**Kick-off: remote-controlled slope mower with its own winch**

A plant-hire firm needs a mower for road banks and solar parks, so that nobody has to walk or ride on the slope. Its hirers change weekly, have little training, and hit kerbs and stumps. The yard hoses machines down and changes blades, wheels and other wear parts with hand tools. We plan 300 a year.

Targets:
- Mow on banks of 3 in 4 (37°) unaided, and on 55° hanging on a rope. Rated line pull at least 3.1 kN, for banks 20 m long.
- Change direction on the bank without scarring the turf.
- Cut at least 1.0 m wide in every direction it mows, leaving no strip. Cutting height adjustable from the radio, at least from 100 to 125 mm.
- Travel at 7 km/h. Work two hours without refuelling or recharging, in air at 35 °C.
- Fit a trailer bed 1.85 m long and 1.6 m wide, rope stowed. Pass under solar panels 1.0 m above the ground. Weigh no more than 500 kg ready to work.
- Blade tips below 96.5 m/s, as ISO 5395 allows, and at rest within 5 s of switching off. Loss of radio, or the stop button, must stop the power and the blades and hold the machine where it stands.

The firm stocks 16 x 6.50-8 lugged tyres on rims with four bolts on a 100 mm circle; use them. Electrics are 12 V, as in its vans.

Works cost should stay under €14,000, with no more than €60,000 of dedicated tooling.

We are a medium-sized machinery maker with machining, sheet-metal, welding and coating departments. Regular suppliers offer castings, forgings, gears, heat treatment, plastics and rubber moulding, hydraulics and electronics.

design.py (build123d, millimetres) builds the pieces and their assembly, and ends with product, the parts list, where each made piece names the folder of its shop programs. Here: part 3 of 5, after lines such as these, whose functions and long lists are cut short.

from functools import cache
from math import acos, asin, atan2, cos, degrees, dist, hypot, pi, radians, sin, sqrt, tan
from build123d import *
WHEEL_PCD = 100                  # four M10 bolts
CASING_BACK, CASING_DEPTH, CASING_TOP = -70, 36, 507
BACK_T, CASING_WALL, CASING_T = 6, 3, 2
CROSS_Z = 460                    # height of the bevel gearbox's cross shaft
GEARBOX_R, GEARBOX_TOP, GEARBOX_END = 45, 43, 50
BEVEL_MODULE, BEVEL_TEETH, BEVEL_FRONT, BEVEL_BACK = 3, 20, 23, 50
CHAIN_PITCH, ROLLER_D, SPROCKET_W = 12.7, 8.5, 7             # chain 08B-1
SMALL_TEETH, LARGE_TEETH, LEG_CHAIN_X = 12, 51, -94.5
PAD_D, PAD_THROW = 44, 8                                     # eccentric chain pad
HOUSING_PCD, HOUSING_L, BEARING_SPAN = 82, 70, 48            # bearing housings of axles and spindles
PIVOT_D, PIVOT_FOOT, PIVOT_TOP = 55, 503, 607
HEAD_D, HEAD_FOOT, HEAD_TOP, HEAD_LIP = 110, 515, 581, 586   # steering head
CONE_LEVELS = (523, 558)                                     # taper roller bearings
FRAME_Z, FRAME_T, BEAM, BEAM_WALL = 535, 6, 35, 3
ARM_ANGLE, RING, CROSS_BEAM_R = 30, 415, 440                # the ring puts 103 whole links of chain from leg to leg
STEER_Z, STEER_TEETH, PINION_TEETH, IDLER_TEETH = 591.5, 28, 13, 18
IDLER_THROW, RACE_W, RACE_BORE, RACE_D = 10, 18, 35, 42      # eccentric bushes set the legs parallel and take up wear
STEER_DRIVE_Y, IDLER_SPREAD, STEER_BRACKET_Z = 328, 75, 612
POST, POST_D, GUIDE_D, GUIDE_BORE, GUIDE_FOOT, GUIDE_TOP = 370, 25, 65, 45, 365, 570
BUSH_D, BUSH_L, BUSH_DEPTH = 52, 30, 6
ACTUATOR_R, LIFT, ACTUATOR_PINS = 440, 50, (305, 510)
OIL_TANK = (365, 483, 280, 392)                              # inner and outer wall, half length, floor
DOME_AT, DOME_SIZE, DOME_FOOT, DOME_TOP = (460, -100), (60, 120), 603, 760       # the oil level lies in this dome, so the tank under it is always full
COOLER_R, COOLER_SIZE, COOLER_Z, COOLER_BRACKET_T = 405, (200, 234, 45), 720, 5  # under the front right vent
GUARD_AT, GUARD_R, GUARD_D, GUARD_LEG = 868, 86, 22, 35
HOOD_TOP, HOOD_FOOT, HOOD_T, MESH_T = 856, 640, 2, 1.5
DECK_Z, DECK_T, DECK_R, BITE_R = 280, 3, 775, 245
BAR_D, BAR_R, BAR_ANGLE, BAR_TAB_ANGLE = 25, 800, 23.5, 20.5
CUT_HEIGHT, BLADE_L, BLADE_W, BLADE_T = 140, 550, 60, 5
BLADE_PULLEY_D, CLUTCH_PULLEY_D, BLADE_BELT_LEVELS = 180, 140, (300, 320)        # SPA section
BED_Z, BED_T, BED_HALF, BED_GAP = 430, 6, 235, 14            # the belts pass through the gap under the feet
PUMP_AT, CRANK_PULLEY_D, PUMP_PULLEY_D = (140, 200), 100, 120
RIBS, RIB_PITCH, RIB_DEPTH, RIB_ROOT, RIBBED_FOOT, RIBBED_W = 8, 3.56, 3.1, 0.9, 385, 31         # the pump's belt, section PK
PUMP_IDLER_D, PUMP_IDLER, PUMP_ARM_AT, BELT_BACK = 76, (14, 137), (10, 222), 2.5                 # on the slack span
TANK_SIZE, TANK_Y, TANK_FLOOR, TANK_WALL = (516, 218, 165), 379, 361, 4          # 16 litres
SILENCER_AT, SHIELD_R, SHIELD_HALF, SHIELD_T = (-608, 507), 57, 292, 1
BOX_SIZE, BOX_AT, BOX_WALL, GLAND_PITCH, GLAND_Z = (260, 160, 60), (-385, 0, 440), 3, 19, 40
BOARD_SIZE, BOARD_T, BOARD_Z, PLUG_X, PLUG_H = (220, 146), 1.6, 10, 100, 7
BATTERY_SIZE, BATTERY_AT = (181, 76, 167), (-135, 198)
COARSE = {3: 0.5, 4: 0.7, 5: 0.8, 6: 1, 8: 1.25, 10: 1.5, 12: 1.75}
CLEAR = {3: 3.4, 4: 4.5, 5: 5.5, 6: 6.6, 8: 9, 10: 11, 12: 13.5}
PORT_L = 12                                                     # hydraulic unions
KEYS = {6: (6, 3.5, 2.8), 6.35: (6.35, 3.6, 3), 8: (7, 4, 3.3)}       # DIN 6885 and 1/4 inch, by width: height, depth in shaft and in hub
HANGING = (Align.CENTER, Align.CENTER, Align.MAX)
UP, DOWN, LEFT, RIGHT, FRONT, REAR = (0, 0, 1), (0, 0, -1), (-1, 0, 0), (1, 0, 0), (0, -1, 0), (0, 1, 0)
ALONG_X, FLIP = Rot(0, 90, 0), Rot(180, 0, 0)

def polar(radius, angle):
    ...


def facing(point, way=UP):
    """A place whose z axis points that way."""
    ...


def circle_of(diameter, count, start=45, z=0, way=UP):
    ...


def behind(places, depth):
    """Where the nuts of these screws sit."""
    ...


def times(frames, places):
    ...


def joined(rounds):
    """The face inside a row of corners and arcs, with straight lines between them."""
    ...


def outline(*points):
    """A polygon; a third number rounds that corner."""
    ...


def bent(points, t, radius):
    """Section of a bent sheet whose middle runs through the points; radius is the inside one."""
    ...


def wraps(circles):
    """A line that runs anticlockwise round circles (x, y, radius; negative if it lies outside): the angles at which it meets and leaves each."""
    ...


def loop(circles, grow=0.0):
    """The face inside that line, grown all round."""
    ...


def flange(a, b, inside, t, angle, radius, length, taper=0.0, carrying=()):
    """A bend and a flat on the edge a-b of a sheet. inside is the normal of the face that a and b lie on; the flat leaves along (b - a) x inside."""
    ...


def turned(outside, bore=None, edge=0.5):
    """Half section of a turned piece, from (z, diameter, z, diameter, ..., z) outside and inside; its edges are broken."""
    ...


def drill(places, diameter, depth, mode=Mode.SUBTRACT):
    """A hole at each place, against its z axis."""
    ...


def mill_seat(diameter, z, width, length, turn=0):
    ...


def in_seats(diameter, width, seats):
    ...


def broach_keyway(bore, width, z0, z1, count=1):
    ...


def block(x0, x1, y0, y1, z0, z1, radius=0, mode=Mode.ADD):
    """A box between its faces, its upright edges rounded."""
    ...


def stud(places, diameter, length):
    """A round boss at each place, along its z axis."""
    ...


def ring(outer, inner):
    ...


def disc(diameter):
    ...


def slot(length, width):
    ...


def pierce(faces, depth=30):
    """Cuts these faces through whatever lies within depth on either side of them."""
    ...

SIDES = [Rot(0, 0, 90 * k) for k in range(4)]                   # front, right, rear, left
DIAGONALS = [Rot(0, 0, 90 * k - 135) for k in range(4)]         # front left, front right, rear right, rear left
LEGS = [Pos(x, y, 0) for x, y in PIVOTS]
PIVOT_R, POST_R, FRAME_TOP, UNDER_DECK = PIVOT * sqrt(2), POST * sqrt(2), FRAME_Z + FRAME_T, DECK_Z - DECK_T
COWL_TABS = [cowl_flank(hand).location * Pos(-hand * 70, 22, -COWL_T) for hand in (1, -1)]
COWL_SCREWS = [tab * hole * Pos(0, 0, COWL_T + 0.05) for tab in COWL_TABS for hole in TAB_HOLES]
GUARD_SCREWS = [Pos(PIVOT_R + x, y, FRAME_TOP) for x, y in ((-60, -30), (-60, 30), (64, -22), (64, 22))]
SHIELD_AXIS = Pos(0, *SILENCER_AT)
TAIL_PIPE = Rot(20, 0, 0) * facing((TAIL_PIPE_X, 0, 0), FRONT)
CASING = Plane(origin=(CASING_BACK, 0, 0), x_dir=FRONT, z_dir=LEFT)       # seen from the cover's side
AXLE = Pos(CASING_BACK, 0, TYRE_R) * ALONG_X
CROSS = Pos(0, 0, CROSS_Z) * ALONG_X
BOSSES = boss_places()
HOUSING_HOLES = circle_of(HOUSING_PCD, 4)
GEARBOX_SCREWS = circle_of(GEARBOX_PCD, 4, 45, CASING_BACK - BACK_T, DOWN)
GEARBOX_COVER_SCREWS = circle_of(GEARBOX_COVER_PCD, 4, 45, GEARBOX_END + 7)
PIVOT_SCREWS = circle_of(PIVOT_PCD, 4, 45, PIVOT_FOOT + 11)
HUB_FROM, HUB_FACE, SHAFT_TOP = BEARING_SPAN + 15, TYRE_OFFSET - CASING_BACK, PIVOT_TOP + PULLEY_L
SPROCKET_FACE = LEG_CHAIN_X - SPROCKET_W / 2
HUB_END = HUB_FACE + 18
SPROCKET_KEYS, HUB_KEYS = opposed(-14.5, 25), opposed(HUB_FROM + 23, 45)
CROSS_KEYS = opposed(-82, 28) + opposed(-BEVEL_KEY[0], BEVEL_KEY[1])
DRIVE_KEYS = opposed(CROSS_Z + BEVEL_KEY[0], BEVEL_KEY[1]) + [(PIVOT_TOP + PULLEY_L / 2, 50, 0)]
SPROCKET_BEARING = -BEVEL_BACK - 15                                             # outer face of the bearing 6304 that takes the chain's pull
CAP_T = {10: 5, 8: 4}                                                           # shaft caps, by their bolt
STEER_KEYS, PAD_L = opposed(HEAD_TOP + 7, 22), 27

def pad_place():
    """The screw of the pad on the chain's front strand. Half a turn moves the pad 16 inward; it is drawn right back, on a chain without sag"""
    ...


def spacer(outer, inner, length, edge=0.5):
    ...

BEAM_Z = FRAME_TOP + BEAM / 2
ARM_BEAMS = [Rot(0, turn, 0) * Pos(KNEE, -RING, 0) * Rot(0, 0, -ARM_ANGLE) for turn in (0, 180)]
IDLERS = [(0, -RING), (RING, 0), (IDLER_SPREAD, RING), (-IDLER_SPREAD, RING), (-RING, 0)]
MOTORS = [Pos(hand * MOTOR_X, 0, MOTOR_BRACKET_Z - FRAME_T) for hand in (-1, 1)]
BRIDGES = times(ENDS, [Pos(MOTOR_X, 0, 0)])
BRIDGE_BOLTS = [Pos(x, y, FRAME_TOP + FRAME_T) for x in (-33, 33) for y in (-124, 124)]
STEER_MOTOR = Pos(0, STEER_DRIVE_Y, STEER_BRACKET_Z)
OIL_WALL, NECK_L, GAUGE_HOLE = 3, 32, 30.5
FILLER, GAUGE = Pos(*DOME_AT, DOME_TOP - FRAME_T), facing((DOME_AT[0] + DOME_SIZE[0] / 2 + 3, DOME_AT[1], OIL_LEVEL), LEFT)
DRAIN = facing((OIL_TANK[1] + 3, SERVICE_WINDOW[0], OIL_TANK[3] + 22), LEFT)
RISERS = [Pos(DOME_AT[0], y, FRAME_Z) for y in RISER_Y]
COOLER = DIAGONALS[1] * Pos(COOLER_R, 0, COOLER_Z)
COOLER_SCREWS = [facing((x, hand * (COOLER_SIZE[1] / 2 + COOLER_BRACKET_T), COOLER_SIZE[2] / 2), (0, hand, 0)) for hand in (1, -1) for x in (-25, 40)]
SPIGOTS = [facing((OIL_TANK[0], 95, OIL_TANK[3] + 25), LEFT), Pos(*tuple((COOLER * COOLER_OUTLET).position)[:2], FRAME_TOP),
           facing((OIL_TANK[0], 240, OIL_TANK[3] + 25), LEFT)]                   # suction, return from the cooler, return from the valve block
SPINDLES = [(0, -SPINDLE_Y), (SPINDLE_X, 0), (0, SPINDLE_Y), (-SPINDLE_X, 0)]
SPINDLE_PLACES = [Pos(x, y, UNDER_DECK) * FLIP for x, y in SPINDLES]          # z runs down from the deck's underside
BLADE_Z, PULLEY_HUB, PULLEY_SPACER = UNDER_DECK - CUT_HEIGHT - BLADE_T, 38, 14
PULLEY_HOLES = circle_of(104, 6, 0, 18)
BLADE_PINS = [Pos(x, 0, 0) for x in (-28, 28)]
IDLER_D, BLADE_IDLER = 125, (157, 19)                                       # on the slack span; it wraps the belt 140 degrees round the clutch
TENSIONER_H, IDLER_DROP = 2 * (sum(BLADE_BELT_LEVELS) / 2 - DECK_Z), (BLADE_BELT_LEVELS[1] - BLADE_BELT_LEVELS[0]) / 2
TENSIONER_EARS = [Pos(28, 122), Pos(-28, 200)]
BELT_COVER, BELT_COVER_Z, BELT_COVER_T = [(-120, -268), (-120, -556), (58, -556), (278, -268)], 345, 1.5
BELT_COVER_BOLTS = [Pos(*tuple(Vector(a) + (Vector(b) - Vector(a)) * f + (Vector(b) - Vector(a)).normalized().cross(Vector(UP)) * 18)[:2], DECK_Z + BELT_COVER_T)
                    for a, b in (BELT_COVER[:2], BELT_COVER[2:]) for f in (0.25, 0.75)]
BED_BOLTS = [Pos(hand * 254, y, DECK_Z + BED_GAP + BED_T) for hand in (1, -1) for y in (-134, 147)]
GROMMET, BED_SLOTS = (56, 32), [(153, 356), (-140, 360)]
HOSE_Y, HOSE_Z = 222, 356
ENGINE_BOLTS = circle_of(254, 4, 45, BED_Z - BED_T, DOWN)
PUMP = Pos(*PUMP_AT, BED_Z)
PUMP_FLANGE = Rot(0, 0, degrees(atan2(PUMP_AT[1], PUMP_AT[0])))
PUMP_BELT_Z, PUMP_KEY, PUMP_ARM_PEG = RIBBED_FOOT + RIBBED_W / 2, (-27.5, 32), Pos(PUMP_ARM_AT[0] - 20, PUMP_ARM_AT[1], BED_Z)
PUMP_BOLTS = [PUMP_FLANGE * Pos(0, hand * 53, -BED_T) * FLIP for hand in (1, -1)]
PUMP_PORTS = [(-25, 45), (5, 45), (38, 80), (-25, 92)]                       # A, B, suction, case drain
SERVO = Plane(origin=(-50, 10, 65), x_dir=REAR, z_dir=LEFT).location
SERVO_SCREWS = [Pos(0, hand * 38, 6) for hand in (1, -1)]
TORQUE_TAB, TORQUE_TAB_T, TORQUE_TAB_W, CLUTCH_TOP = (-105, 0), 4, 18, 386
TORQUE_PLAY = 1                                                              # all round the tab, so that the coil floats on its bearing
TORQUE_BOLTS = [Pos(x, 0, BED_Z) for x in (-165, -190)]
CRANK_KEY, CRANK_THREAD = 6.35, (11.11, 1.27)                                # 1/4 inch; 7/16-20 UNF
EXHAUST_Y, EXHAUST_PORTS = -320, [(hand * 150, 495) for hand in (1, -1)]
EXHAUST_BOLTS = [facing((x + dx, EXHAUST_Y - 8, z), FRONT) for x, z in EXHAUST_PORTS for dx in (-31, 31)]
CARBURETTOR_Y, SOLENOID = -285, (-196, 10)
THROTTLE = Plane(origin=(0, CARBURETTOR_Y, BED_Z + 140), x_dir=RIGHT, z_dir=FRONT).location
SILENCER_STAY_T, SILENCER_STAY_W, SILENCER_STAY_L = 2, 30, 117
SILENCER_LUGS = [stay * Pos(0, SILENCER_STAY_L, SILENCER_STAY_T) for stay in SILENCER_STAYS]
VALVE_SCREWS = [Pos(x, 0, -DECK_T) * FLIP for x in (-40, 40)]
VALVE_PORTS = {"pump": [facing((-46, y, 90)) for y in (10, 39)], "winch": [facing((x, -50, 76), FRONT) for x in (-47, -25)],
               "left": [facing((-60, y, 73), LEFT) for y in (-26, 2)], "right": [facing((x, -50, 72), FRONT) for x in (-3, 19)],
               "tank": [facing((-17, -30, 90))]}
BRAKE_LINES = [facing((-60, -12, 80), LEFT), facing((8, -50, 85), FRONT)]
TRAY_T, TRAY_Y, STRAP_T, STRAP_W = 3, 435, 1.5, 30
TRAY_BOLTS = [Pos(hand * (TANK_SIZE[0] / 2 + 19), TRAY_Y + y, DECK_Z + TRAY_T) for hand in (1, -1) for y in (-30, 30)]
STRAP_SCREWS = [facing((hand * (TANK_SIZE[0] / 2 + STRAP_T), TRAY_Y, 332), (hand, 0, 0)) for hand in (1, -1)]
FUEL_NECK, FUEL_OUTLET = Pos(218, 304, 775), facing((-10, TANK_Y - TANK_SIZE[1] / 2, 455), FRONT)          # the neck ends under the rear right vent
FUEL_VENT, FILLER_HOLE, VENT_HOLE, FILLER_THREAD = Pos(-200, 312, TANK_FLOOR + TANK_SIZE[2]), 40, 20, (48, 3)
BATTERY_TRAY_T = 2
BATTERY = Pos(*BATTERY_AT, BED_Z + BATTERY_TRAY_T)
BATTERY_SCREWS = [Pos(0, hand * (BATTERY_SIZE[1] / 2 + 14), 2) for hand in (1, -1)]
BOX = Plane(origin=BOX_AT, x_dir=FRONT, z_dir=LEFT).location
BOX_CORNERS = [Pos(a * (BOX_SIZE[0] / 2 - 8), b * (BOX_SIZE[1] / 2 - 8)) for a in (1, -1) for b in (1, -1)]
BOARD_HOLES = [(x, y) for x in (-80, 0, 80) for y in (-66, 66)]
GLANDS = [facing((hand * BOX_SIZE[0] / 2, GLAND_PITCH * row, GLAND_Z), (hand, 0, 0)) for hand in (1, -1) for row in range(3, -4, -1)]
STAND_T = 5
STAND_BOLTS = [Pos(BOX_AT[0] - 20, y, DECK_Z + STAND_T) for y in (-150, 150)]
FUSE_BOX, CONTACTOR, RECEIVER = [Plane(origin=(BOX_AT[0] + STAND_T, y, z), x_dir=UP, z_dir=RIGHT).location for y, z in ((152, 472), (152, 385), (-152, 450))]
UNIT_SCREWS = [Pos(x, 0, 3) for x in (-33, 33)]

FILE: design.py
BLADE_EDGE, BLADE_BEVEL, WEAR_MARK = 130, 30, 4              # once the corner of its cutting edge is worn level with the mark, a blade is changed


def make_blade():
    half, wide = BLADE_L / 2, BLADE_W / 2
    with BuildPart() as part:
        with BuildSketch():
            Rectangle(BLADE_L, BLADE_W)
            Circle(half, mode=Mode.INTERSECT)
        extrude(amount=BLADE_T)
        reach = (BLADE_T + 1) / tan(radians(BLADE_BEVEL))
        bevel = Plane.YZ.offset(half - BLADE_EDGE) * outline((-wide, 0), (reach - wide, BLADE_T + 1), (-wide, BLADE_T + 1))
        extrude([bevel, Rot(0, 0, 180) * bevel], BLADE_EDGE + 5, mode=Mode.SUBTRACT)
        mark = Pos(half - WEAR_MARK - 0.5, 5) * Rot(0, 0, 90) * slot(40, 1)
        extrude([mark, Rot(0, 0, 180) * mark], 0.5, mode=Mode.SUBTRACT)
        drill([Pos(0, 0, BLADE_T)], CLEAR[10], 7)
        drill([pin * Pos(0, 0, BLADE_T) for pin in BLADE_PINS], 8.4, 7)
    return part.part


def make_pulley_spacer():
    return spacer(35, 25.1, PULLEY_SPACER)


def groove(diameter, z):
    """Cuts a V groove of section SPA at that pitch diameter."""
    def half(height):
        return 5.5 + height * tan(radians(19))
    revolve(Plane.XZ * outline(*[(diameter / 2 + h, z + hand * half(h)) for h, hand in ((4, 1), (-11, 1), (-11, -1), (4, -1))]), Axis.Z, mode=Mode.SUBTRACT)


def make_blade_pulley():
    with BuildPart() as part:
        revolve(turned((0, BLADE_PULLEY_D + 5.5, 18, 44, PULLEY_HUB), (0, 25, PULLEY_HUB)), Axis.Z)
        groove(BLADE_PULLEY_D, 9)
        broach_keyway(25, 8, 0, PULLEY_HUB)
        drill(PULLEY_HOLES, 25, 19)
    return part.part


def ribs(depth, play=0.0):
    """The flanks of the ribs of section PK, as (height over the pulley's rim, place across it)."""
    root = RIB_ROOT / 2 + RIB_DEPTH * tan(radians(20)) - play
    return [(-h, RIB_PITCH * (k - (RIBS - 1) / 2) + hand * (root - h * tan(radians(20)))) for k in range(RIBS) for h, hand in ((0, -1), (depth, -1), (depth, 1), (0, 1))]


def ribbed_pulley(diameter, bore, key):
    length, flanks = BED_Z - 10 - RIBBED_FOOT, [(diameter / 2 + h, RIBBED_W / 2 + z) for h, z in ribs(RIB_DEPTH)]
    with BuildPart() as part:
        revolve(turned((0, diameter, RIBBED_W, 44, length), (0, bore, length)), Axis.Z)
        revolve(Plane.XZ * outline(*flanks, (diameter, flanks[-1][1]), (diameter, flanks[0][1])), Axis.Z, mode=Mode.SUBTRACT)
        broach_keyway(bore, key, 0, length)
    return part.part


def make_crank_pulley():
    return ribbed_pulley(CRANK_PULLEY_D, 25.4, CRANK_KEY)


def make_pump_pulley():
    return ribbed_pulley(PUMP_PULLEY_D, 20, 6)


def v_belt(circles, points):
    section, spans = Plane.XZ * outline(*points), wraps(circles)
    with BuildPart() as part:
        for (x, y, radius), (meet, leave), (nx, ny, following) in zip(circles, spans, circles[1:] + circles[:1]):
            first, last = (Pos(x, y) * Rot(0, 0, angle) * Pos(radius, 0) * section for angle in (meet, leave))
            revolve(first, Axis((x, y, 0), UP if radius > 0 else DOWN), abs(leave - meet))
            add(Solid.extrude(last, Vector(nx - x, ny - y) + Vector(polar(following - radius, leave))))
    return part.part


def make_blade_belt():
    return v_belt([(0, 0, CLUTCH_PULLEY_D / 2), (*SPINDLES[0], BLADE_PULLEY_D / 2), (*SPINDLES[1], BLADE_PULLEY_D / 2), (*BLADE_IDLER, -IDLER_D / 2 - BELT_BACK)],
                  [(h, hand * (5.48 + h * tan(radians(19)))) for h, hand in ((BELT_BACK, 1), (-7.5, 1), (-7.5, -1), (BELT_BACK, -1))])


def make_pump_belt():
    """At 140 bar it pulls 640 N, 80 a rib."""
    flanks = ribs(2.2, 0.02)
    return v_belt([(0, 0, CRANK_PULLEY_D / 2), (*PUMP_AT, PUMP_PULLEY_D / 2), (*PUMP_IDLER, -PUMP_IDLER_D / 2 - BELT_BACK)], [*flanks, (BELT_BACK, flanks[-1][1]), (BELT_BACK, flanks[0][1])])


def idler_pulley(diameter, width):
    half = width / 2
    with BuildPart() as part:
        revolve(turned((-half, diameter, half), (-half, diameter - 10, 3 - half, 22.4, half - 3, diameter - 10, half)), Axis.Z)
    return part.part


def make_belt_idler():
    return idler_pulley(IDLER_D, 18)


def make_pump_idler():
    return idler_pulley(PUMP_IDLER_D, RIBBED_W)


def make_belt_tensioner():
    """The spring in its housing pushes the ram and the pulley along -y; it is drawn as it stands on a new belt"""
    with BuildPart() as part:
        block(-20, 20, 105, 215, -20, 20, 4)
        block(-14, 14, -16, 105, 2, 18, 6)
        stud([Pos(0, 0, -IDLER_DROP - 9)], 22, IDLER_DROP + 11)
        stud([ear * Pos(0, 0, -TENSIONER_H / 2) for ear in TENSIONER_EARS], 22, TENSIONER_H)
        drill([ear * Pos(0, 0, TENSIONER_H / 2) for ear in TENSIONER_EARS], CLEAR[8], TENSIONER_H + 1)
    return part.part


def make_pump_tensioner():
    """Hangs under the bed, where a peg keeps it from turning; the arm on its wound spring is drawn as it stands on a new belt"""
    top, arm = BED_Z - BED_T, RIBBED_FOOT - 13
    with BuildPart() as part:
        extrude(Pos(0, 0, arm) * loop([(*PUMP_IDLER, 16), (*PUMP_ARM_AT, 24)]), 10)
        stud([Pos(*PUMP_ARM_AT, arm)], 56, top - arm)
        stud([Pos(*PUMP_IDLER, arm)], 22, RIBBED_FOOT + RIBBED_W - arm)
        stud([PUMP_ARM_PEG * Pos(0, 0, -BED_T)], 7.8, BED_T - 1)
        drill([Pos(*PUMP_ARM_AT, top)], 10, 22)
    return part.part


def make_belt_cover():
    """Shuts the front pulley and its belt off from the winch's side"""
    radius, top = 2, BELT_COVER_Z + BELT_COVER_T
    drop = BELT_COVER_Z - DECK_Z - BELT_COVER_T - 2 * radius
    with BuildPart() as part:
        extrude(Pos(0, 0, BELT_COVER_Z) * outline(*BELT_COVER), BELT_COVER_T)
        for k, (start, end) in enumerate(zip(BELT_COVER, BELT_COVER[1:])):
            along = (Vector(end) - Vector(start)).normalized()
            a, b, out = Vector(*end, BELT_COVER_Z) - along * 2, Vector(*start, BELT_COVER_Z) + along * 2, along.cross(Vector(UP)) * drop + Vector(0, 0, top - BELT_COVER_Z)
            add(flange(a, b, DOWN, BELT_COVER_T, 90, radius, drop, carrying=flange(b + out, a + out, UP, BELT_COVER_T, 90, radius, 24) if k != 1 else ()))
        drill(BELT_COVER_BOLTS, CLEAR[6], 3)
    return part.part


def hat(half, foot, top, t, radius, gap=0):
    """Section of a folded stand on the deck."""
    low, high, side = DECK_Z + gap + t / 2, top - t / 2, half - t / 2
    return bent([(-foot, low), (-side, low), (-side, high), (side, high), (side, low), (foot, low)], t, radius)

def make_engine_bed():
    with BuildPart() as part:
        extrude(Plane.XZ.offset(180) * hat(BED_HALF, 270, BED_Z, BED_T, 6, BED_GAP), -442)
        windows = [outline((-108, 270), (108, 270), (108, 335, 15), (-108, 335, 15)), outline((186, 270), (270, 270), (270, 395), (262, 395), (186, 335, 20)),
                   outline((-190, 270), (-160, 270), (-160, 335, 20), (-180, 355), (-190, 355)), *[Pos(centre) * slot(*GROMMET) for centre in BED_SLOTS]]
        pierce([Plane.YZ * window for window in windows], 300)
        drill([Pos(0, 0, BED_Z)], 110, 8)
        drill(BED_BOLTS + ENGINE_BOLTS, CLEAR[10], 8)
        drill(TORQUE_BOLTS, CLEAR[6], 8)
        drill([PUMP], 60.3, 8)
        drill([PUMP * bolt for bolt in PUMP_BOLTS] + [Pos(*PUMP_ARM_AT, BED_Z)], CLEAR[10], 8)
        drill([PUMP_ARM_PEG], 8, 8)
        drill([BATTERY * screw for screw in BATTERY_SCREWS], 6, 12)
    return part.part


def make_bed_spacer():
    """With one spacer out, a blade belt passes under that foot."""
    return spacer(30, 10.5, BED_GAP)


def make_torque_tab():
    """Keeps the clutch's coil from turning. It unbolts, so that the pump's belt passes over the clutch."""
    level = BED_Z - BED_T - TORQUE_TAB_T / 2
    with BuildPart() as part:
        extrude(Plane.XZ * bent([(-202, level), (TORQUE_TAB[0], level), (TORQUE_TAB[0], CLUTCH_TOP - 14)], TORQUE_TAB_T, 4), TORQUE_TAB_W / 2, both=True)
        drill(TORQUE_BOLTS, CLEAR[6], 12)
    return part.part


def make_hanger():
    """Keeps hoses and leads off the blade belts."""
    top, low = BED_Z - BED_T, HOSE_Z - 24
    with BuildPart() as part:
        shape = outline((-140, top), (-180, top), (-HOSE_Y - 37, HOSE_Z + 22, 20), (-HOSE_Y - 37, low, 20), (37 - HOSE_Y, low, 20), (37 - HOSE_Y, HOSE_Z + 24, 10))
        extrude(Plane.YZ * shape, BED_T / 2, both=True)
        pierce([Plane.YZ * Pos(-HOSE_Y, HOSE_Z) * slot(*GROMMET)], 5)
    return part.part


def make_grommet():
    length, width = GROMMET
    with BuildPart() as part:
        for z, height, grow in ((0, 2, 6), (-BED_T, BED_T, 0), (-BED_T - 2, 2, 1.6)):
            extrude(Pos(0, 0, z) * (slot(length + grow, width + grow) - slot(length - 5, width - 5)), height)
    return part.part


def make_engine():
    """Vertical-shaft V twin of 726 cm3, its mounting face on z = 0."""
    with BuildPart() as part:
        revolve(turned((-8, 70, 0, 300, 45, 280, 175, 330, 285, 250, 318, 190, 335), (-8, 35.4, 150, 0, 335), 4), Axis.Z)
        for hand in (1, -1):
            bank = Plane(origin=(0, 0, 95), x_dir=UP, z_dir=(*polar(1, -90 + hand * 38), 0))
            extrude(bank.offset(110) * outline((-55, -50, 20), (55, -50, 20), (55, 50, 20), (-55, 50, 20)), 180)
            extrude([bank.offset(along) * outline((-72, -66, 14), (72, -66, 14), (72, 66, 14), (-72, 66, 14)) for along in range(152, 260, 14)], 4)
        block(-185, 185, -262, -40, 178, 272, 60)
        block(-125, 125, -300, -150, 262, 352, 35)
        block(-52, 52, CARBURETTOR_Y, -170, 100, 180, 8)
        for x, z in EXHAUST_PORTS:
            block(x - 42, x + 42, EXHAUST_Y, -230, z - BED_Z - 22, z - BED_Z + 22, 6)
        stud([Pos(-172, 55, 50)], 76, 130)
        stud([Pos(*SOLENOID, 110)], 42, 70)
        stud([facing((125, 20, 70), RIGHT)], 78, 95)
        stud([Pos(182, -55, 20)], 24, 270)
        block(130, 185, -70, -40, 15, 45, 6)
        drill([Pos(0, 0, -BED_Z) * bolt * Pos(0, 0, -BED_T - 1) for bolt in ENGINE_BOLTS], 10, 25)
        drill([Pos(0, 0, -BED_Z) * bolt * Pos(0, 0, -9) for bolt in EXHAUST_BOLTS], 8, 18)
        drill([Pos(0, 0, -BED_Z) * THROTTLE * screw * Pos(0, 0, -4) for screw in UNIT_SCREWS], 5, 11)
    return part.part


def make_crankshaft():
    """Shaft end 25.4 mm."""
    with BuildPart() as part:
        revolve(turned((304.5 - BED_Z, 25.4, -10, 35, 149.8)), Axis.Z)
        mill_seat(25.4, -65, CRANK_KEY, 100)
        drill([Pos(0, 0, 304.5 - BED_Z) * FLIP], CRANK_THREAD[0], 30)
    return part.part


def make_clutch():
    with BuildPart() as part:
        revolve(turned((292, CLUTCH_PULLEY_D + 5.5, 330, 110, 336, 155, 360, 45, CLUTCH_TOP - 3.8, 56, RIBBED_FOOT), (292, 60, 304, 25.4, RIBBED_FOOT)), Axis.Z)
        for z in BLADE_BELT_LEVELS:
            groove(CLUTCH_PULLEY_D, z)
        broach_keyway(25.4, CRANK_KEY, 304, RIBBED_FOOT)
    return part.part


def make_clutch_coil():
    with BuildPart() as part:
        revolve(turned((360.2, 145, CLUTCH_TOP - 4), (360.2, 45.2, CLUTCH_TOP - 4)), Axis.Z)
        block(TORQUE_TAB[0] - 16, -60, -18, 18, CLUTCH_TOP - 8, CLUTCH_TOP - 4, 8)
        with Locations((*TORQUE_TAB, CLUTCH_TOP)):
            Box(TORQUE_TAB_T + 2 * TORQUE_PLAY, TORQUE_TAB_W + 2 * TORQUE_PLAY, 9, align=HANGING, mode=Mode.SUBTRACT)
    return part.part


def make_pump():
    """Variable piston pump of 16 cm3 with charge pump; its flange lies on z = 0."""
    with BuildPart() as part:
        extrude(PUMP_FLANGE * loop([(0, -53, 12), (1, 0, 42), (0, 53, 12), (-1, 0, 42)]), 14)
        stud([FLIP], 60, 4)
        block(-50, 50, -44, 52, 14, 112, 10)
        stud([Pos(0, 0, 112)], 80, 18)
        stud([facing((50, y, z), RIGHT) for y, z in PUMP_PORTS], 20, 12)
        drill([Pos(0, 0, -4) * FLIP], 25.4, 70)
        drill([bolt * Pos(0, 0, -BED_T - 1) for bolt in PUMP_BOLTS], 10, 20)
        drill([SERVO], 20.4, 30)
        drill([SERVO * screw * Pos(0, 0, -7) for screw in SERVO_SCREWS], 6, 12)
        drill([Pos(0, 0, 129)], 20, 14)
    return part.part


def make_pump_shaft():
    foot = RIBBED_FOOT - BED_Z
    with BuildPart() as part:
        revolve(turned((foot + 0.5, 20, -10, 25, 65.8)), Axis.Z)
        mill_seat(20, PUMP_KEY[0], 6, PUMP_KEY[1])
        drill([Pos(0, 0, foot + 0.5) * FLIP], 8, 22)
    return part.part


def make_oil_filter():
    with BuildPart() as part:
        revolve(Plane.XZ * outline((0, -12), (10, -12), (10, 0), (38, 0), (38, 88, 12), (0, 88)), Axis.Z)
    return part.part


def make_servo():
    with BuildPart() as part:
        block(-22, 22, -46, 46, 0, 6, 8)
        block(-26, 34, -28, 28, 6, 58, 8)
        drill([FLIP], 12.4, 30)
        drill(SERVO_SCREWS, CLEAR[6], 7)
    return part.part


def make_servo_shaft():
    with BuildPart() as part:
        revolve(turned((0, 12, 29.8)), Axis.Z)
        block(-4, 4, -4, 4, -14, 0)
    return part.part


def make_swash_shaft():
    """The trunnion of the pump's swash plate, with a square socket for the servo."""
    with BuildPart() as part:
        revolve(turned((-29.8, 20, 0)), Axis.Z)
        block(-4, 4, -4, 4, -15, 0, mode=Mode.SUBTRACT)
    return part.part


def make_valve_block():
    """The flow divider keeps both sides at one speed, so that a light uphill pair of wheels can't spin.
    A shuttle feeds the brake valve from the loop's low side; without current that valve vents the brakes to the tank."""
    with BuildPart() as part:
        block(-60, 60, -50, 50, 0, 90, 2)
        stud([port for ports in VALVE_PORTS.values() for port in ports], 20, PORT_L)
        stud(BRAKE_LINES, 9, PORT_L)
        stud([facing((60, y, 40), RIGHT) for y in (-24, 24)], 42, 58)
        stud([Pos(4, 22, 90)], 36, 48)
        extrude(Plane.XZ.offset(-50) * Pos(0, 40) * hexagon(32), -18)
        drill([screw * Pos(0, 0, -DECK_T - 1) for screw in VALVE_SCREWS], 8, 18)
    return part.part


def make_silencer():
    y, z = SILENCER_AT
    with BuildPart() as part:
        revolve(SHIELD_AXIS * ALONG_X * turned((-265, 96, 265), edge=6), Axis((0, y, z), RIGHT))
        stud([SHIELD_AXIS * TAIL_PIPE], 32, 53)
        for x, height in EXHAUST_PORTS:
            stud([facing((x, EXHAUST_Y, height), FRONT)], 32, EXHAUST_Y - y)
            extrude(Plane.XZ.offset(-EXHAUST_Y) * Pos(x, height) * slot(84, 40), 8)
        drill([SHIELD_AXIS * TAIL_PIPE * Pos(0, 0, 53)], 28, 30)
        drill(EXHAUST_BOLTS, CLEAR[8], 9)
        stud(SILENCER_LUGS, 24, 45)
        drill([lug * FLIP for lug in SILENCER_LUGS], 8, 16)
    return part.part


def make_silencer_stay():
    """Stands on the portal's bar and takes the silencer's weight off its pipes; it bends as they grow with the heat"""
    with BuildPart() as part:
        extrude(Pos(0, SILENCER_STAY_L / 2) * Rot(0, 0, 90) * slot(SILENCER_STAY_L + SILENCER_STAY_W, SILENCER_STAY_W), SILENCER_STAY_T)
        drill([Pos(0, y, SILENCER_STAY_T) for y in (0, SILENCER_STAY_L)], CLEAR[8], SILENCER_STAY_T + 1)
    return part.part


def tank_body(inset):
    """The fuel tank as a solid, smaller by inset."""
    with BuildPart() as part:
        with Locations((0, TANK_Y, TANK_FLOOR + TANK_SIZE[2] / 2)):
            Box(*[size - 2 * inset for size in TANK_SIZE])
        fillet(part.edges(), 18 - inset)
        root = TANK_FLOOR + TANK_SIZE[2] - 30 - FUEL_NECK.position.Z
        revolve(FUEL_NECK * (Plane.XZ * outline((0, root), (32 - inset, root), (29 - inset, -inset, 7 - inset), (0, -inset))), Axis(FUEL_NECK.position, UP))
        fillet(part.faces().filter_by(GeomType.CONE)[0].edges().filter_by(lambda edge: edge.bounding_box().max.Z < TANK_FLOOR + TANK_SIZE[2] + 1), 5 + inset)
    return part.part


def make_fuel_tank():
    with BuildPart() as part:
        add(tank_body(0))
        add(tank_body(TANK_WALL), mode=Mode.SUBTRACT)
        drill([FUEL_NECK], FILLER_HOLE, 8)
        drill([FUEL_VENT], VENT_HOLE, 8)
        drill([FUEL_OUTLET], 12, 8)
    return part.part


def make_fuel_filler():
    with BuildPart() as part:
        revolve(turned((-TANK_WALL, FILLER_HOLE - 0.2, 0, 52, 3, FILLER_THREAD[0], 20), (-TANK_WALL, 35, 20)), Axis.Z)
    return part.part


def make_fuel_cap():
    """Its gasket lies on z = 0."""
    with BuildPart() as part:
        revolve(turned((-15, 58, 8), (-15, FILLER_THREAD[0], 0, 0, 8), 1), Axis.Z)
        block(-26, 26, -5, 5, 8, 22, 4)
    return part.part


def make_fuel_vent():
    """Its float shuts it whenever petrol reaches it"""
    with BuildPart() as part:
        revolve(turned((-38, VENT_HOLE - 1, -8, VENT_HOLE + 2, -TANK_WALL - 0.3, VENT_HOLE + 0.8, 0, 30, 5, 8, 24), edge=0.4), Axis.Z)
    return part.part


def make_fuel_strainer():
    """Its weight takes the soft pick-up hose to the lowest corner of the tank"""
    with BuildPart() as part:
        revolve(turned((-14, 24, 0, 8, 7), edge=2), Axis.Z)
    return part.part


def make_fuel_outlet():
    with BuildPart() as part:
        revolve(turned((-20, 10, -8, 14, -TANK_WALL - 0.3, 12.8, 0, 20, 4, 10, 22), (-20, 6, 22), 0.4), Axis.Z)
    return part.part


def make_tank_tray():
    half, (front, rear) = TANK_SIZE[0] / 2, (TANK_Y + hand * (TANK_SIZE[1] / 2 - 3.5) for hand in (-1, 1))
    with BuildPart() as part:
        extrude(Plane.XZ.offset(-TRAY_Y) * hat(half, half + 32, TANK_FLOOR, TRAY_T, 4), 45, both=True)
        block(8 - half, half - 8, front, TRAY_Y - 49, TANK_FLOOR - TRAY_T, TANK_FLOOR)
        block(14 - half, half - 14, front, rear, TANK_FLOOR - TRAY_T, TANK_FLOOR)
        add(flange((14 - half, front, TANK_FLOOR), (half - 14, front, TANK_FLOOR), UP, TRAY_T, 90, 4, 22))
        add(flange((half - 14, rear, TANK_FLOOR), (14 - half, rear, TANK_FLOOR), UP, TRAY_T, 90, 4, 22))
        drill(TRAY_BOLTS, CLEAR[8], 5)
        drill(STRAP_SCREWS, CLEAR[6], 6)
    return part.part


def make_tank_strap():
    side, top = (TANK_SIZE[0] + STRAP_T) / 2, TANK_FLOOR + TANK_SIZE[2] + STRAP_T / 2
    with BuildPart() as part:
        extrude(Plane.XZ.offset(-TRAY_Y) * bent([(-side, 320), (-side, top), (side, top), (side, 320)], STRAP_T, 18), STRAP_W / 2, both=True)
        drill(STRAP_SCREWS, CLEAR[6], 3)
    return part.part


BATTERY_POLES = [(-70, -20), (70, -20)]      # plus, minus


def make_battery():
    length, width, height = BATTERY_SIZE
    with BuildPart() as part:
        block(-length / 2, length / 2, -width / 2, width / 2, 0, height, 5)
        chamfer(part.edges().group_by(Axis.Z)[-1] + part.edges().group_by(Axis.Z)[0], 2)
        stud([Pos(x, y, height) for x, y in BATTERY_POLES], 16, 14)
    return part.part


def make_battery_tray():
    half, wide, low = BATTERY_SIZE[0] / 2 + BATTERY_TRAY_T / 2 + 0.3, BATTERY_SIZE[1] / 2, -BATTERY_TRAY_T / 2
    with BuildPart() as part:
        extrude(Plane.XZ * bent([(-half, 22), (-half, low), (half, low), (half, 22)], BATTERY_TRAY_T, 2), wide - 8, both=True)
        block(-18, 18, -wide - 24, wide + 24, -BATTERY_TRAY_T, 0, 4)
        drill(BATTERY_SCREWS, CLEAR[6], 5)
    return part.part


def make_battery_strap():
    side, top, foot = BATTERY_SIZE[1] / 2 + 1, BATTERY_SIZE[2] + 1, BATTERY_SIZE[1] / 2 + 24
    with BuildPart() as part:
        extrude(Plane.YZ * bent([(-foot, 1), (-side, 1), (-side, top), (side, top), (side, 1), (foot, 1)], 2, 2), STRAP_W / 2, both=True)
        drill(BATTERY_SCREWS, CLEAR[6], 3)
    return part.part


def make_box_stand():
    x, low = BOX_AT[0] + STAND_T / 2, DECK_Z + STAND_T / 2
    with BuildPart() as part:
        extrude(Plane.XZ * bent([(x - 36, low), (x, low), (x, 525)], STAND_T, 5), 175, both=True)
        pierce([Plane.YZ.offset(x) * outline((-125, 270), (125, 270), (125, 348, 20), (-125, 348, 20))], 50)
        drill(STAND_BOLTS, CLEAR[8], 7)
        drill([BOX * corner for corner in BOX_CORNERS], CLEAR[5], 7)
        drill([unit * screw for unit in (FUSE_BOX, CONTACTOR, RECEIVER) for screw in UNIT_SCREWS], 5, 10)
    return part.part


def make_control_box():
    length, width, depth = BOX_SIZE
    with BuildPart() as part:
        block(-length / 2, length / 2, -width / 2, width / 2, 0, depth, 8)
        block(BOX_WALL - length / 2, length / 2 - BOX_WALL, BOX_WALL - width / 2, width / 2 - BOX_WALL, BOX_WALL, depth, 5, Mode.SUBTRACT)
        stud(BOX_CORNERS, 12, depth)
        stud([Pos(x, y, 1) for x, y in BOARD_HOLES], 7, BOARD_Z - 1)
        drill([corner * Pos(0, 0, depth) for corner in BOX_CORNERS] + [corner * FLIP for corner in BOX_CORNERS], 5, 15)
        drill([Pos(x, y, BOARD_Z) for x, y in BOARD_HOLES], 3, 7.5)
        drill(GLANDS, 12, 9)
    return part.part


def make_control_box_lid():
    length, width, _ = BOX_SIZE
    with BuildPart() as part:
        block(-length / 2, length / 2, -width / 2, width / 2, 0, 8, 8)
        block(16 - length / 2, length / 2 - 16, 4 - width / 2, width / 2 - 4, 0, 5, 5, Mode.SUBTRACT)
        drill([corner * Pos(0, 0, 8) for corner in BOX_CORNERS], CLEAR[5], 9)
    return part.part


def make_control_board():
    with BuildPart() as part:
        with BuildSketch():
            Rectangle(*BOARD_SIZE)
            with Locations(*BOARD_HOLES):
                Circle(1.6, mode=Mode.SUBTRACT)
        extrude(amount=BOARD_T)
    return part.part


def make_gland():
    with BuildPart() as part:
        revolve(turned((-8, 12, 5.5, 16.8, 17, 14, 22), edge=0), Axis.Z)
        extrude(hexagon(15), 3.5)
        drill([Pos(0, 0, 22)], 7, 31)
    return part.part


def flanged_unit(length, width, height):
    with BuildPart() as part:
        block(-40, 40, -width / 2, width / 2, 0, 3, 5)
        block(-length / 2, length / 2, -width / 2, width / 2, 3, height, 4)
        drill(UNIT_SCREWS, CLEAR[5], 4)
    return part.part


def make_fuse_box():
    return flanged_unit(54, 40, 34)


def make_contactor():
    return flanged_unit(44, 38, 36)


def make_receiver():
    return flanged_unit(54, 42, 30)


def make_throttle_servo():
    return flanged_unit(50, 44, 34)


def make_stop_button():
    with BuildPart() as part:
        revolve(Plane.XZ * outline((0, -48), (11.1, -48), (11.1, 0), (15, 0), (15, 12), (10, 12), (10, 20), (20, 20), (20, 32, 8), (0, 32)), Axis.Z)
    return part.part


def make_key_switch():
    with BuildPart() as part:
        revolve(turned((-48, 22.2, 0, 30, 10)), Axis.Z)
        extrude(Plane.XZ * outline((-5, 10), (5, 10), (11, 32, 6), (-11, 32, 6)), 1.5, both=True)
    return part.part


# Standard parts

ACROSS_FLATS = {5: 8, 6: 10, 8: 13, 10: 16, 12: 18}


def hexagon(across):
    return outline(*[polar(across / sqrt(3), 60 * k) for k in range(6)])


def screw(size, length, head, socket, top):
    with BuildPart() as part:
        revolve(Plane.XZ * outline((0, -length), (size / 2 - 0.6, -length), (size / 2, 0.6 - length), *head, (0, top)), Axis.Z)
        extrude(Pos(0, 0, top) * hexagon(socket), -0.4 * size, mode=Mode.SUBTRACT)
    return part.part


@cache
def make_cap_screw(size, length):
    """ISO 4762"""
    head = {3: 5.5, 4: 7, 5: 8.5, 6: 10, 8: 13, 10: 16, 12: 18}[size] / 2
    return screw(size, length, [(size / 2, 0), (head, 0), (head, 0.9 * size), (head - 0.1 * size, size)], {3: 2.5, 4: 3, 5: 4, 6: 5, 8: 6, 10: 8, 12: 10}[size], size)


@cache
def make_button_screw(size, length):
    """ISO 7380"""
    head = {5: 9.5, 6: 10.5, 8: 14}[size] / 2
    return screw(size, length, [(size / 2, 0), (head, 0), (head, 0.08 * size), (0.8 * head, 0.36 * size), (0.44 * size, 0.55 * size)], {5: 3, 6: 4, 8: 5}[size], 0.55 * size)


@cache
def make_countersunk_screw(size, length):
    """ISO 10642"""
    return screw(size, length, [(size / 2, -0.62 * size), (1.12 * size, 0)], 5, 0)


@cache
def make_bolt(size, length):
    """ISO 4017"""
    with BuildPart() as part:
        revolve(turned((-length, size, 1), edge=0.6), Axis.Z)
        extrude(hexagon(ACROSS_FLATS[size]), {6: 4, 8: 5.3, 10: 6.4, 12: 7.5}[size])
    return part.part


@cache
def make_nut(size):
    """ISO 7040"""
    flats, height = {6: (5.2, 7), 8: (6.8, 9.2), 10: (8.4, 11.4), 12: (10.8, 14.4)}[size]
    with BuildPart() as part:
        extrude(hexagon(ACROSS_FLATS[size]), flats)
        stud([Pos(0, 0, flats)], 0.9 * ACROSS_FLATS[size], height - flats)
        drill([Pos(0, 0, height)], size, height + 1)
    return part.part


@cache
def make_washer(bore, outside, thickness):
    with BuildPart() as part:
        extrude(ring(outside, bore), thickness)
    return part.part


def make_ring_nut(size, outside, height):
    """Slotted round nut."""
    with BuildPart() as part:
        revolve(turned((0, outside, height), (0, size, height)), Axis.Z)
        pierce([Rot(0, 0, 90 * k) * Pos(outside / 2, 0) * outline((-0.04 * outside, -0.05 * outside), (2, -0.05 * outside), (2, 0.05 * outside), (-0.04 * outside, 0.05 * outside)) for k in range(4)])
    return part.part


@cache
def make_rivet(grip):
    with BuildPart() as part:
        revolve(Plane.XZ * joined([[Vector(0, -grip - 2.4), Vector(2.1, -grip - 1.75), Vector(3.5, -grip)], [Vector(2, -grip)], [Vector(2, 0)], [Vector(3.5, 0), Vector(2.1, 1.75), Vector(0, 2.4)]]), Axis.Z)
    return part.part


@cache
def make_key(width, length):
    """Parallel key with round ends."""
    with BuildPart() as part:
        extrude(slot(length, width), KEYS[width][0])
    return part.part


@cache
def make_square_key(width, length):
    """Parallel key with square ends."""
    with BuildPart() as part:
        block(-length / 2, length / 2, -width / 2, width / 2, 0, KEYS[width][0])
    return part.part


def make_dowel(diameter, length):
    with BuildPart() as part:
        revolve(turned((0, diameter, length)), Axis.Z)
    return part.part


@cache
def make_inner_ring(bore, outside, width):
    return spacer(bore + 0.32 * (outside - bore), bore, width)


@cache
def make_outer_ring(bore, outside, width):
    """With its balls and seals, which stand back from its faces."""
    seal, race = outside - 0.25 * (outside - bore), bore + 0.32 * (outside - bore) + 0.4
    with BuildPart() as part:
        revolve(turned((0, outside, width), (0, seal, 0.3, race, width - 0.3, seal, width)), Axis.Z)
    return part.part


def make_cone():
    """Inner ring of a taper roller bearing 32011 with its rollers."""
    with BuildPart() as part:
        revolve(Plane.XZ * outline((28.3, 0), (35, 0), (35, 3), (41.8, 5.5), (37.3, 22), (32, 23), (28.3, 23), (27.5, 22.2), (27.5, 0.8)), Axis.Z)
    return part.part


def make_cup():
    with BuildPart() as part:
        revolve(Plane.XZ * outline((42, 5.5), (45, 5.5), (45, 22.2), (44.2, 23), (37.2, 23)), Axis.Z)
    return part.part


def make_crank_bolt():
    with BuildPart() as part:
        revolve(turned((-31.75, CRANK_THREAD[0], 1), edge=0.6), Axis.Z)
        extrude(hexagon(15.88), 7.1)
    return part.part


def make_vent_stud():
    with BuildPart() as part:
        revolve(Plane.XZ * outline((0, -12), (2.5, -12), (2.5, 0), (4.5, 0), (4.5, 1), (2.5, 2.2), (0, 2.4)), Axis.Z)
        block(-5, 5, -0.7, 0.7, 1, 3, mode=Mode.SUBTRACT)
    return part.part


def make_vent_socket():
    with BuildPart() as part:
        revolve(turned((-HOOD_T + 0.1, 8.08, 0, 12, 10), (-HOOD_T + 0.1, 5, 10), 0), Axis.Z)
    return part.part


def make_shaft_seal(bore, width):
    """For a seat of 90."""
    lip, heel = bore / 2, 0.6 * width
    with BuildPart() as part:
        revolve(Plane.XZ * outline((lip, 2), (lip + 2.5, 0), (44.5, 0), (45, 0.5), (45, width), (43, width), (43, 2), (lip + 3.5, 2), (lip + 1.5, heel), (lip, heel)), Axis.Z)
    return part.part


def make_circlip():
    """DIN 472, 52 x 2"""
    with BuildPart() as part:
        extrude(ring(55, 46), 2)
        block(0, 30, -4, 4, 0, 2, mode=Mode.SUBTRACT)
    return part.part


def make_tube_plug():
    with BuildPart() as part:
        revolve(turned((-6, BAR_D - 3.92, 0, BAR_D, 3), edge=0.8), Axis.Z)
    return part.part


def make_thin_nut():
    """ISO 4035, M12 x 1"""
    with BuildPart() as part:
        extrude(hexagon(ACROSS_FLATS[12]) - disc(12), 6)
    return part.part

# What each piece is, and where its copies lie
# Screws in tapped holes have a thread-locking patch, and the covers of the chain casings and gearboxes a liquid gasket; neither is drawn

PIECES, PLACES = {}, {}
STEEL, SHAFT_STEEL, STAINLESS = "mild steel S235", "steel C45", "stainless steel 304"
STRONG_STEEL, ALLOY_STEEL = "structural steel S355", "alloy steel 42CrMo4"
SHEET_ALLOY, BAR_ALLOY, ACETAL = "aluminium 5052-H32", "aluminium 6061-T6", "acetal (POM)"
YELLOW, BLACK, GOLD, ZINC, BRIGHT = "#f5ab14 paint", "#161618 paint", "#c9b26a paint", "zinc steel", "stainless steel"          # GOLD is the colour of yellow-passivated zinc
DARK, PLASTIC, RUBBER = "blackened steel", "black plastic", "black rubber"
HERE = Location()
CORNERS, QUARTERS = ["front left", "front right", "rear right", "rear left"], ["front", "right", "rear", "left"]


def on(body, *places):
    return [(body, place) for place in places]


def in_legs(body, *places):
    return [(f"{corner} {body}", leg * place) for corner, leg in zip(CORNERS, LEGS) for place in places]


def in_spindles(*places):
    return [(f"{quarter} blade", spindle * place) for quarter, spindle in zip(QUARTERS, SPINDLE_PLACES) for place in places]


def in_motors(*places):
    return [(f"{side} motor", motor * place) for side, motor in zip(("left", "right"), MOTORS) for place in places]


def made(name, material, finish, places, **more):
    PIECES[name], PLACES[name] = {"folder": name.lower().replace(" ", "_"), "material": material, "finish": finish, **more}, places


def bought(name, sold_as, places, finish=None, grams=None, threads=None, **more):
    finish = finish or (ZINC if sold_as.startswith("ISO") else None)
    given = {key: value for key, value in (("finish", finish), ("grams", grams), ("threads", threads)) if value}
    PIECES[name], PLACES[name] = {"bought": sold_as, **given, **more}, places


def bearing_ring(name, number, places):
    """The inner or the outer ring of a sealed ball bearing."""
    grams = {6205: (40, 90), 6304: (46, 98), 6004: (22, 47)}[number]["outer" in name]
    bought(name, f"ball bearing {number}-2RS", places, "steel", grams, material="bearing steel 100Cr6")


def capped(name, size, length, places):
    """The hardened cap on the end of a shaft, and its bolt."""
    made(f"{name} cap", ALLOY_STEEL, DARK, places, folder="shaft_cap" if size == 10 else "small_shaft_cap")
    bought(f"{name} bolt", f"ISO4017 M{size}x{length}", over(f"{name} cap", CAP_T[size]))


def over(name, height):
    """The places at that height above the copies of a piece."""
    return [(body, place * Pos(0, 0, height)) for body, place in PLACES[name]]


def under(name, depth):
    return [(body, place * Pos(0, 0, -depth) * FLIP) for body, place in PLACES[name]]


def xyz(point):
    return [round(value, 3) for value in point]


def threads(places, size, depth, pitch=None, male=False):
    return [{"male": male, "d": size, "pitch": pitch or COARSE[size], "from": xyz(place.position), "to": xyz((place * Pos(0, 0, -depth)).position)} for place in places]


def lying(z):
    return Pos(0, 0, z)


def hanging(z):
    return Pos(0, 0, z) * FLIP


# Frame
LIFTERS = [place * Pos(ACTUATOR_R, 0, 0) for place in DIAGONALS[::2]]
POSTS = [place * Pos(POST_R, 0, 0) for place in DIAGONALS]
IDLER_PLACES, IDLER_SIDES = [Pos(x, y, 0) for x, y in IDLERS], (0, 1, 2, 2, 3)
ALONG_BEAMS = [place * SIDES[side] for place, side in zip(IDLER_PLACES, IDLER_SIDES)]
made("Frame plate", SHEET_ALLOY, BLACK, on("frame", HERE))
made("Steering head", BAR_ALLOY, BLACK, on("frame", *LEGS))
made("Arm beam", BAR_ALLOY, BLACK, on("frame", *times(SIDES, [lying(BEAM_Z) * arm for arm in ARM_BEAMS])))
made("Ring beam", BAR_ALLOY, BLACK, on("frame", *times(SIDES, [Pos(0, -RING, BEAM_Z)])))
made("Cross beam", BAR_ALLOY, BLACK, on("frame", *times(DIAGONALS, [Pos(CROSS_BEAM_R, 0, BEAM_Z) * Rot(0, 0, 90)])))
made("Guide tube", BAR_ALLOY, BLACK, on("frame", *times(POSTS, [lying(GUIDE_FOOT)])))
made("Gusset", SHEET_ALLOY, BLACK, on("frame", *DIAGONALS))
made("Arm cap", SHEET_ALLOY, BLACK, on("frame", *DIAGONALS))
made("Idler boss", BAR_ALLOY, BLACK, on("frame", *times(ALONG_BEAMS, [Pos(IDLER_THROW, 0, FRAME_TOP)])))
made("Motor bridge", SHEET_ALLOY, BLACK, on("frame", *BRIDGES[::-1]))
bought("Bridge washer", "washer ISO 7093 M8", on("frame", *times(BRIDGES, BRIDGE_BOLTS)), ZINC, 6, material=STEEL)
bought("Bridge bolt", "ISO4017 M8x30", over("Bridge washer", 2))
bought("Bridge nut washer", "ISO7089 M8", under("Bridge washer", 2 * FRAME_T))
bought("Bridge nut", "ISO7040 M8", over("Bridge nut washer", 1.6))
made("Steering bridge", SHEET_ALLOY, BLACK, on("frame", Pos(0, STEER_DRIVE_Y, 0) * Rot(0, 0, 90)))
made("Frame lug", SHEET_ALLOY, BLACK, on("frame", *times(LIFTERS, [hanging(FRAME_Z)])))
made("Cowl tab", SHEET_ALLOY, BLACK, on("frame", *times(DIAGONALS, COWL_TABS)))
made("Oil trough", SHEET_ALLOY, BLACK, on("frame", HERE))
made("Oil tank wall", SHEET_ALLOY, BLACK, on("frame", HERE))
made("Oil tank end", SHEET_ALLOY, BLACK, on("frame", Pos(0, -OIL_TANK[2], 0), Pos(0, OIL_TANK[2] + OIL_WALL, 0)))
made("Oil spigot", BAR_ALLOY, BLACK, on("frame", *SPIGOTS))
made("Oil riser", BAR_ALLOY, BLACK, on("frame", *RISERS))
made("Oil dome", BAR_ALLOY, BLACK, on("frame", Pos(*DOME_AT, 0)))
made("Dome floor", SHEET_ALLOY, BLACK, on("frame", Pos(*DOME_AT, DOME_FOOT)))
made("Dome lid", SHEET_ALLOY, BLACK, on("frame", Pos(*DOME_AT, DOME_TOP - OIL_WALL)))
made("Oil neck", BAR_ALLOY, BLACK, on("frame", FILLER))
bought("Oil cap", "breather cap M24 x 2", on("frame", FILLER * lying(NECK_L)), PLASTIC, 25, threads([HERE], 24, 16, 2, True), material="PA6")
made("Gauge neck", BAR_ALLOY, BLACK, on("frame", GAUGE), folder="oil_neck")
bought("Sight glass", "oil sight glass M24 x 2 with its seal", under("Gauge neck", 0), "clear", 10, threads([HERE], 24, 12, 2, True), material="PC")
made("Drain neck", BAR_ALLOY, BLACK, on("frame", DRAIN), folder="oil_neck")
bought("Drain plug", "screw plug M24 x 2 with its seal", under("Drain neck", 0), ZINC, 70, threads([HERE], 24, 14, 2, True), material=STEEL)
made("Cooler bracket", SHEET_ALLOY, BLACK, on("frame", COOLER))
bought("Oil cooler", "oil cooler 45 W/K with bypass valve, thermostat and fan 12 V 48 W", on("frame", COOLER), BLACK, 3000,
       threads([screw * lying(-COOLER_BRACKET_T) for screw in COOLER_SCREWS], 6, 13), material=BAR_ALLOY)
bought("Cooler screw", "ISO4017 M6x16", on("frame", *times([COOLER], COOLER_SCREWS)))
made("Guide bush", ACETAL, "white plastic", on("frame", *times(POSTS, [lying(GUIDE_TOP - BUSH_DEPTH - BUSH_L), hanging(GUIDE_FOOT + BUSH_DEPTH + BUSH_L)])))
bought("Guide circlip", "circlip DIN 472 52 x 2", over("Guide bush", BUSH_L), DARK, 9, material="spring steel", flexible=True)
made("Guard plate", STAINLESS, BRIGHT, on("frame", *DIAGONALS))
made("Guard", STAINLESS, BRIGHT, on("frame", *times(DIAGONALS, [Pos(GUARD_AT, 0, FRAME_Z + GUARD_D / 2)])))
bought("Guard screw", "ISO4762 M6x12", on("frame", *times(DIAGONALS, GUARD_SCREWS)))
made("Cowl", "ABS", "#141416 plastic", on("frame", *DIAGONALS))
bought("Cowl screw", "ISO7380 M5x10", on("frame", *times(DIAGONALS, COWL_SCREWS)))

# Legs
made("Casing back", STRONG_STEEL, YELLOW, in_legs("leg", HERE))
made("Casing wall", STRONG_STEEL, YELLOW, in_legs("leg", HERE))
made("Casing boss", STEEL, YELLOW, in_legs("leg", *[CASING.location * Pos(x, z, BACK_T) for x, z in BOSSES]))
made("Casing cover", STEEL, YELLOW, in_legs("leg", HERE))
bought("Casing screw", "ISO4762 M5x10", over("Casing boss", CASING_DEPTH + CASING_T))
made("Axle housing", BAR_ALLOY, "aluminium", in_legs("leg", AXLE), folder="bearing_housing")
bought("Axle housing screw", "ISO4762 M8x20", in_legs("leg", *times([AXLE * lying(-BACK_T)], behind(HOUSING_HOLES, 0))))
made("Axle", ALLOY_STEEL, "steel", in_legs("wheel", AXLE))
bearing_ring("Axle inner ring", 6205, in_legs("wheel", AXLE, AXLE * lying(BEARING_SPAN)))
bearing_ring("Axle outer ring", 6205, in_legs("leg", AXLE, AXLE * lying(BEARING_SPAN)))
bought("Axle circlip", "circlip DIN 472 52 x 2", in_legs("leg", AXLE * lying(HUB_FROM)), DARK, 9, material="spring steel", flexible=True)

bought("Sprocket key", "key DIN 6885 B 8 x 7 x 25", in_legs("wheel", *times([AXLE], in_seats(25, 8, SPROCKET_KEYS))), "steel", 11, material=SHAFT_STEEL)
bought("Hub key", "key DIN 6885 A 8 x 7 x 45", in_legs("wheel", *times([AXLE], in_seats(25, 8, HUB_KEYS))), "steel", 19, material=SHAFT_STEEL)
bought("Large sprocket", "sprocket 08B-1, 51 teeth, bore 25 with two keyways", in_legs("wheel", AXLE * lying(SPROCKET_FACE - CASING_BACK)), DARK, 2000, material=SHAFT_STEEL)
made("Wheel hub", SHAFT_STEEL, ZINC, in_legs("wheel", AXLE))
capped("Axle", 10, 25, in_legs("wheel", AXLE * hanging(SPROCKET_FACE - CASING_BACK), AXLE * lying(HUB_END)))
bought("Rim", "wheel 16 x 6.50-8 with lugged tyre", in_legs("wheel", AXLE * lying(HUB_FACE)), BLACK, 2400, material=STEEL)
bought("Tyre", "wheel 16 x 6.50-8 with lugged tyre", PLACES["Rim"], RUBBER, 4300, material="rubber")
bought("Wheel bolt", "ISO4017 M10x16", in_legs("wheel", *times([AXLE], circle_of(WHEEL_PCD, 4, z=HUB_FACE + 4))))
bought("Leg chain", "roller chain 08B-1, 74 links", in_legs("leg", AXLE * lying(LEG_CHAIN_X - CASING_BACK)), DARK, 660, material=SHAFT_STEEL)
made("Chain pad", ACETAL, "white plastic", in_legs("leg", pad_place() * Pos(-PAD_THROW, 0, 0)))
bought("Chain pad washer", "washer ISO 7093 M6", in_legs("leg", pad_place() * lying(PAD_L)), ZINC, 3, material=STEEL)
bought("Chain pad screw", "ISO4762 M6x35", over("Chain pad washer", 1.6))
made("Gearbox", BAR_ALLOY, BLACK, in_legs("leg", CROSS))
bought("Gearbox screw", "ISO4762 M8x20", in_legs("leg", *times([CROSS], GEARBOX_SCREWS)))
made("Gearbox cover", BAR_ALLOY, "aluminium", in_legs("leg", CROSS))
bought("Gearbox cover screw", "ISO4762 M5x12", in_legs("leg", *times([CROSS], GEARBOX_COVER_SCREWS)))
made("Cross shaft", ALLOY_STEEL, "steel", in_legs("cross shaft", CROSS))
CROSS_SEATS, DRIVE_SEATS = times([CROSS], in_seats(20, 6, CROSS_KEYS)), in_seats(20, 6, DRIVE_KEYS)
DRIVE_BEARINGS = [lying(CROSS_Z + BEVEL_BACK), lying(PIVOT_TOP - 12)]
bearing_ring("Sprocket inner ring", 6304, in_legs("cross shaft", CROSS * lying(SPROCKET_BEARING)))
bearing_ring("Sprocket outer ring", 6304, in_legs("leg", CROSS * lying(SPROCKET_BEARING)))
bearing_ring("Cross inner ring", 6004, in_legs("cross shaft", CROSS * lying(GEARBOX_END - 12)))
bearing_ring("Cross outer ring", 6004, in_legs("leg", CROSS * lying(GEARBOX_END - 12)))
bought("Cross key", "key DIN 6885 A 6 x 6 x 28", in_legs("cross shaft", *CROSS_SEATS[:2]), "steel", 8, material=SHAFT_STEEL)
bought("Cross bevel gear", "hardened mitre gear, module 3, 20 teeth, bore 20 with two keyways", in_legs("cross shaft", CROSS * FLIP), DARK, 290, material="case-hardening steel 16MnCr5")
bought("Small sprocket", "hardened sprocket 08B-1, 12 teeth, bore 20 with two keyways", in_legs("cross shaft", CROSS * lying(SPROCKET_FACE)), DARK, 190, material=SHAFT_STEEL)
capped("Cross", 8, 20, in_legs("cross shaft", CROSS * hanging(SPROCKET_FACE)))
made("Pivot", SHAFT_STEEL, "steel", in_legs("leg", HERE))
bought("Pivot screw", "ISO10642 M8x25", in_legs("leg", *PIVOT_SCREWS))
made("Drive shaft", SHAFT_STEEL, "steel", in_legs("drive shaft", HERE))
bearing_ring("Drive inner ring", 6004, in_legs("drive shaft", *DRIVE_BEARINGS))
bearing_ring("Drive outer ring", 6004, in_legs("leg", *DRIVE_BEARINGS))
bought("Drive key", "key DIN 6885 A 6 x 6 x 50", in_legs("drive shaft", DRIVE_SEATS[2]), "steel", 14, material=SHAFT_STEEL)
bought("Bevel key", "key DIN 6885 A 6 x 6 x 25", in_legs("cross shaft", *CROSS_SEATS[2:]) + in_legs("drive shaft", *DRIVE_SEATS[:2]), "steel", 7, material=SHAFT_STEEL)
bought("Drive bevel gear", "hardened mitre gear, module 3, 20 teeth, bore 20 with two keyways", in_legs("drive shaft", lying(CROSS_Z)), DARK, 290, material="case-hardening steel 16MnCr5")
made("Shaft sleeve", STEEL, "steel", in_legs("drive shaft", lying(CROSS_Z + BEVEL_BACK + 12)))
bought("Leg pulley", "steel toothed pulley HTD 8M, 32 teeth, bore 20", in_legs("drive shaft", lying(PIVOT_TOP))[:2] + in_legs("drive shaft", hanging(SHAFT_TOP))[2:], DARK, 1160, material=SHAFT_STEEL)
capped("Drive", 8, 20, in_legs("drive shaft", lying(SHAFT_TOP)))

# Steering
CONES = [lying(CONE_LEVELS[0]), hanging(HEAD_TOP)]
SPROCKET_TOP, RACE_FOOT = STEER_Z + SPROCKET_W / 2, STEER_Z - RACE_W / 2
PINION = Pos(0, STEER_DRIVE_Y, 0) * hanging(SPROCKET_TOP)
STEERING_UNIT = "worm gear motor 12 V 350 W, 22 rpm, 75 N m, with driver"
bought("Cone", "taper roller bearing 32011", in_legs("leg", *CONES), "steel", 380, material="bearing steel 100Cr6")
bought("Cup", "taper roller bearing 32011", on("frame", *times(LEGS, CONES)), "steel", 170, material="bearing steel 100Cr6")
bought("Pivot seal", "shaft seal 65 x 90 x 10", on("frame", *times(LEGS, [lying(HEAD_FOOT)])), RUBBER, 30, material="rubber NBR")
bought("Top seal", "shaft seal 70 x 90 x 7", on("frame", *times(LEGS, [hanging(HEAD_LIP)])), RUBBER, 22, material="rubber NBR")
bought("Pivot key", "key DIN 6885 B 8 x 7 x 14", in_legs("leg", *in_seats(PIVOT_D, 8, STEER_KEYS)), "steel", 6, material=SHAFT_STEEL)
bought("Steering sprocket", "sprocket 08B-1, 28 teeth, bore 55 with two keyways", in_legs("leg", hanging(SPROCKET_TOP)), DARK, 480, material=SHAFT_STEEL)
bought("Pivot nut", "self-locking ring nut M55 x 2", in_legs("leg", lying(SPROCKET_TOP)), DARK, 160, threads([lying(11)], PIVOT_D, 11, 2), material=STEEL)
bought("Idler race", "idler sprocket 08B-1, 18 teeth, on a ball bearing of bore 35", on("frame", *times(IDLER_PLACES, [lying(RACE_FOOT)])), "steel", 56, material=SHAFT_STEEL)
bought("Idler sprocket", "idler sprocket 08B-1, 18 teeth, on a ball bearing of bore 35", [(f"idler {k + 1}", place * lying(SPROCKET_TOP - SPROCKET_W)) for k, place in enumerate(IDLER_PLACES)], DARK, 150, material=SHAFT_STEEL)
made("Idler bush", SHAFT_STEEL, ZINC, on("frame", *times(ALONG_BEAMS, [lying(RACE_FOOT)])))
bought("Idler bolt", "ISO4017 M10x40", on("frame", *times(ALONG_BEAMS, [Pos(IDLER_THROW, 0, RACE_FOOT + RACE_W + 4)])))
bought("Steering chain", "roller chain 08B-1, 426 links", on("frame", lying(STEER_Z)), DARK, 3750, material=SHAFT_STEEL)
bought("Steering motor", STEERING_UNIT, on("frame", STEER_MOTOR), BLACK, 6750, material=BAR_ALLOY)
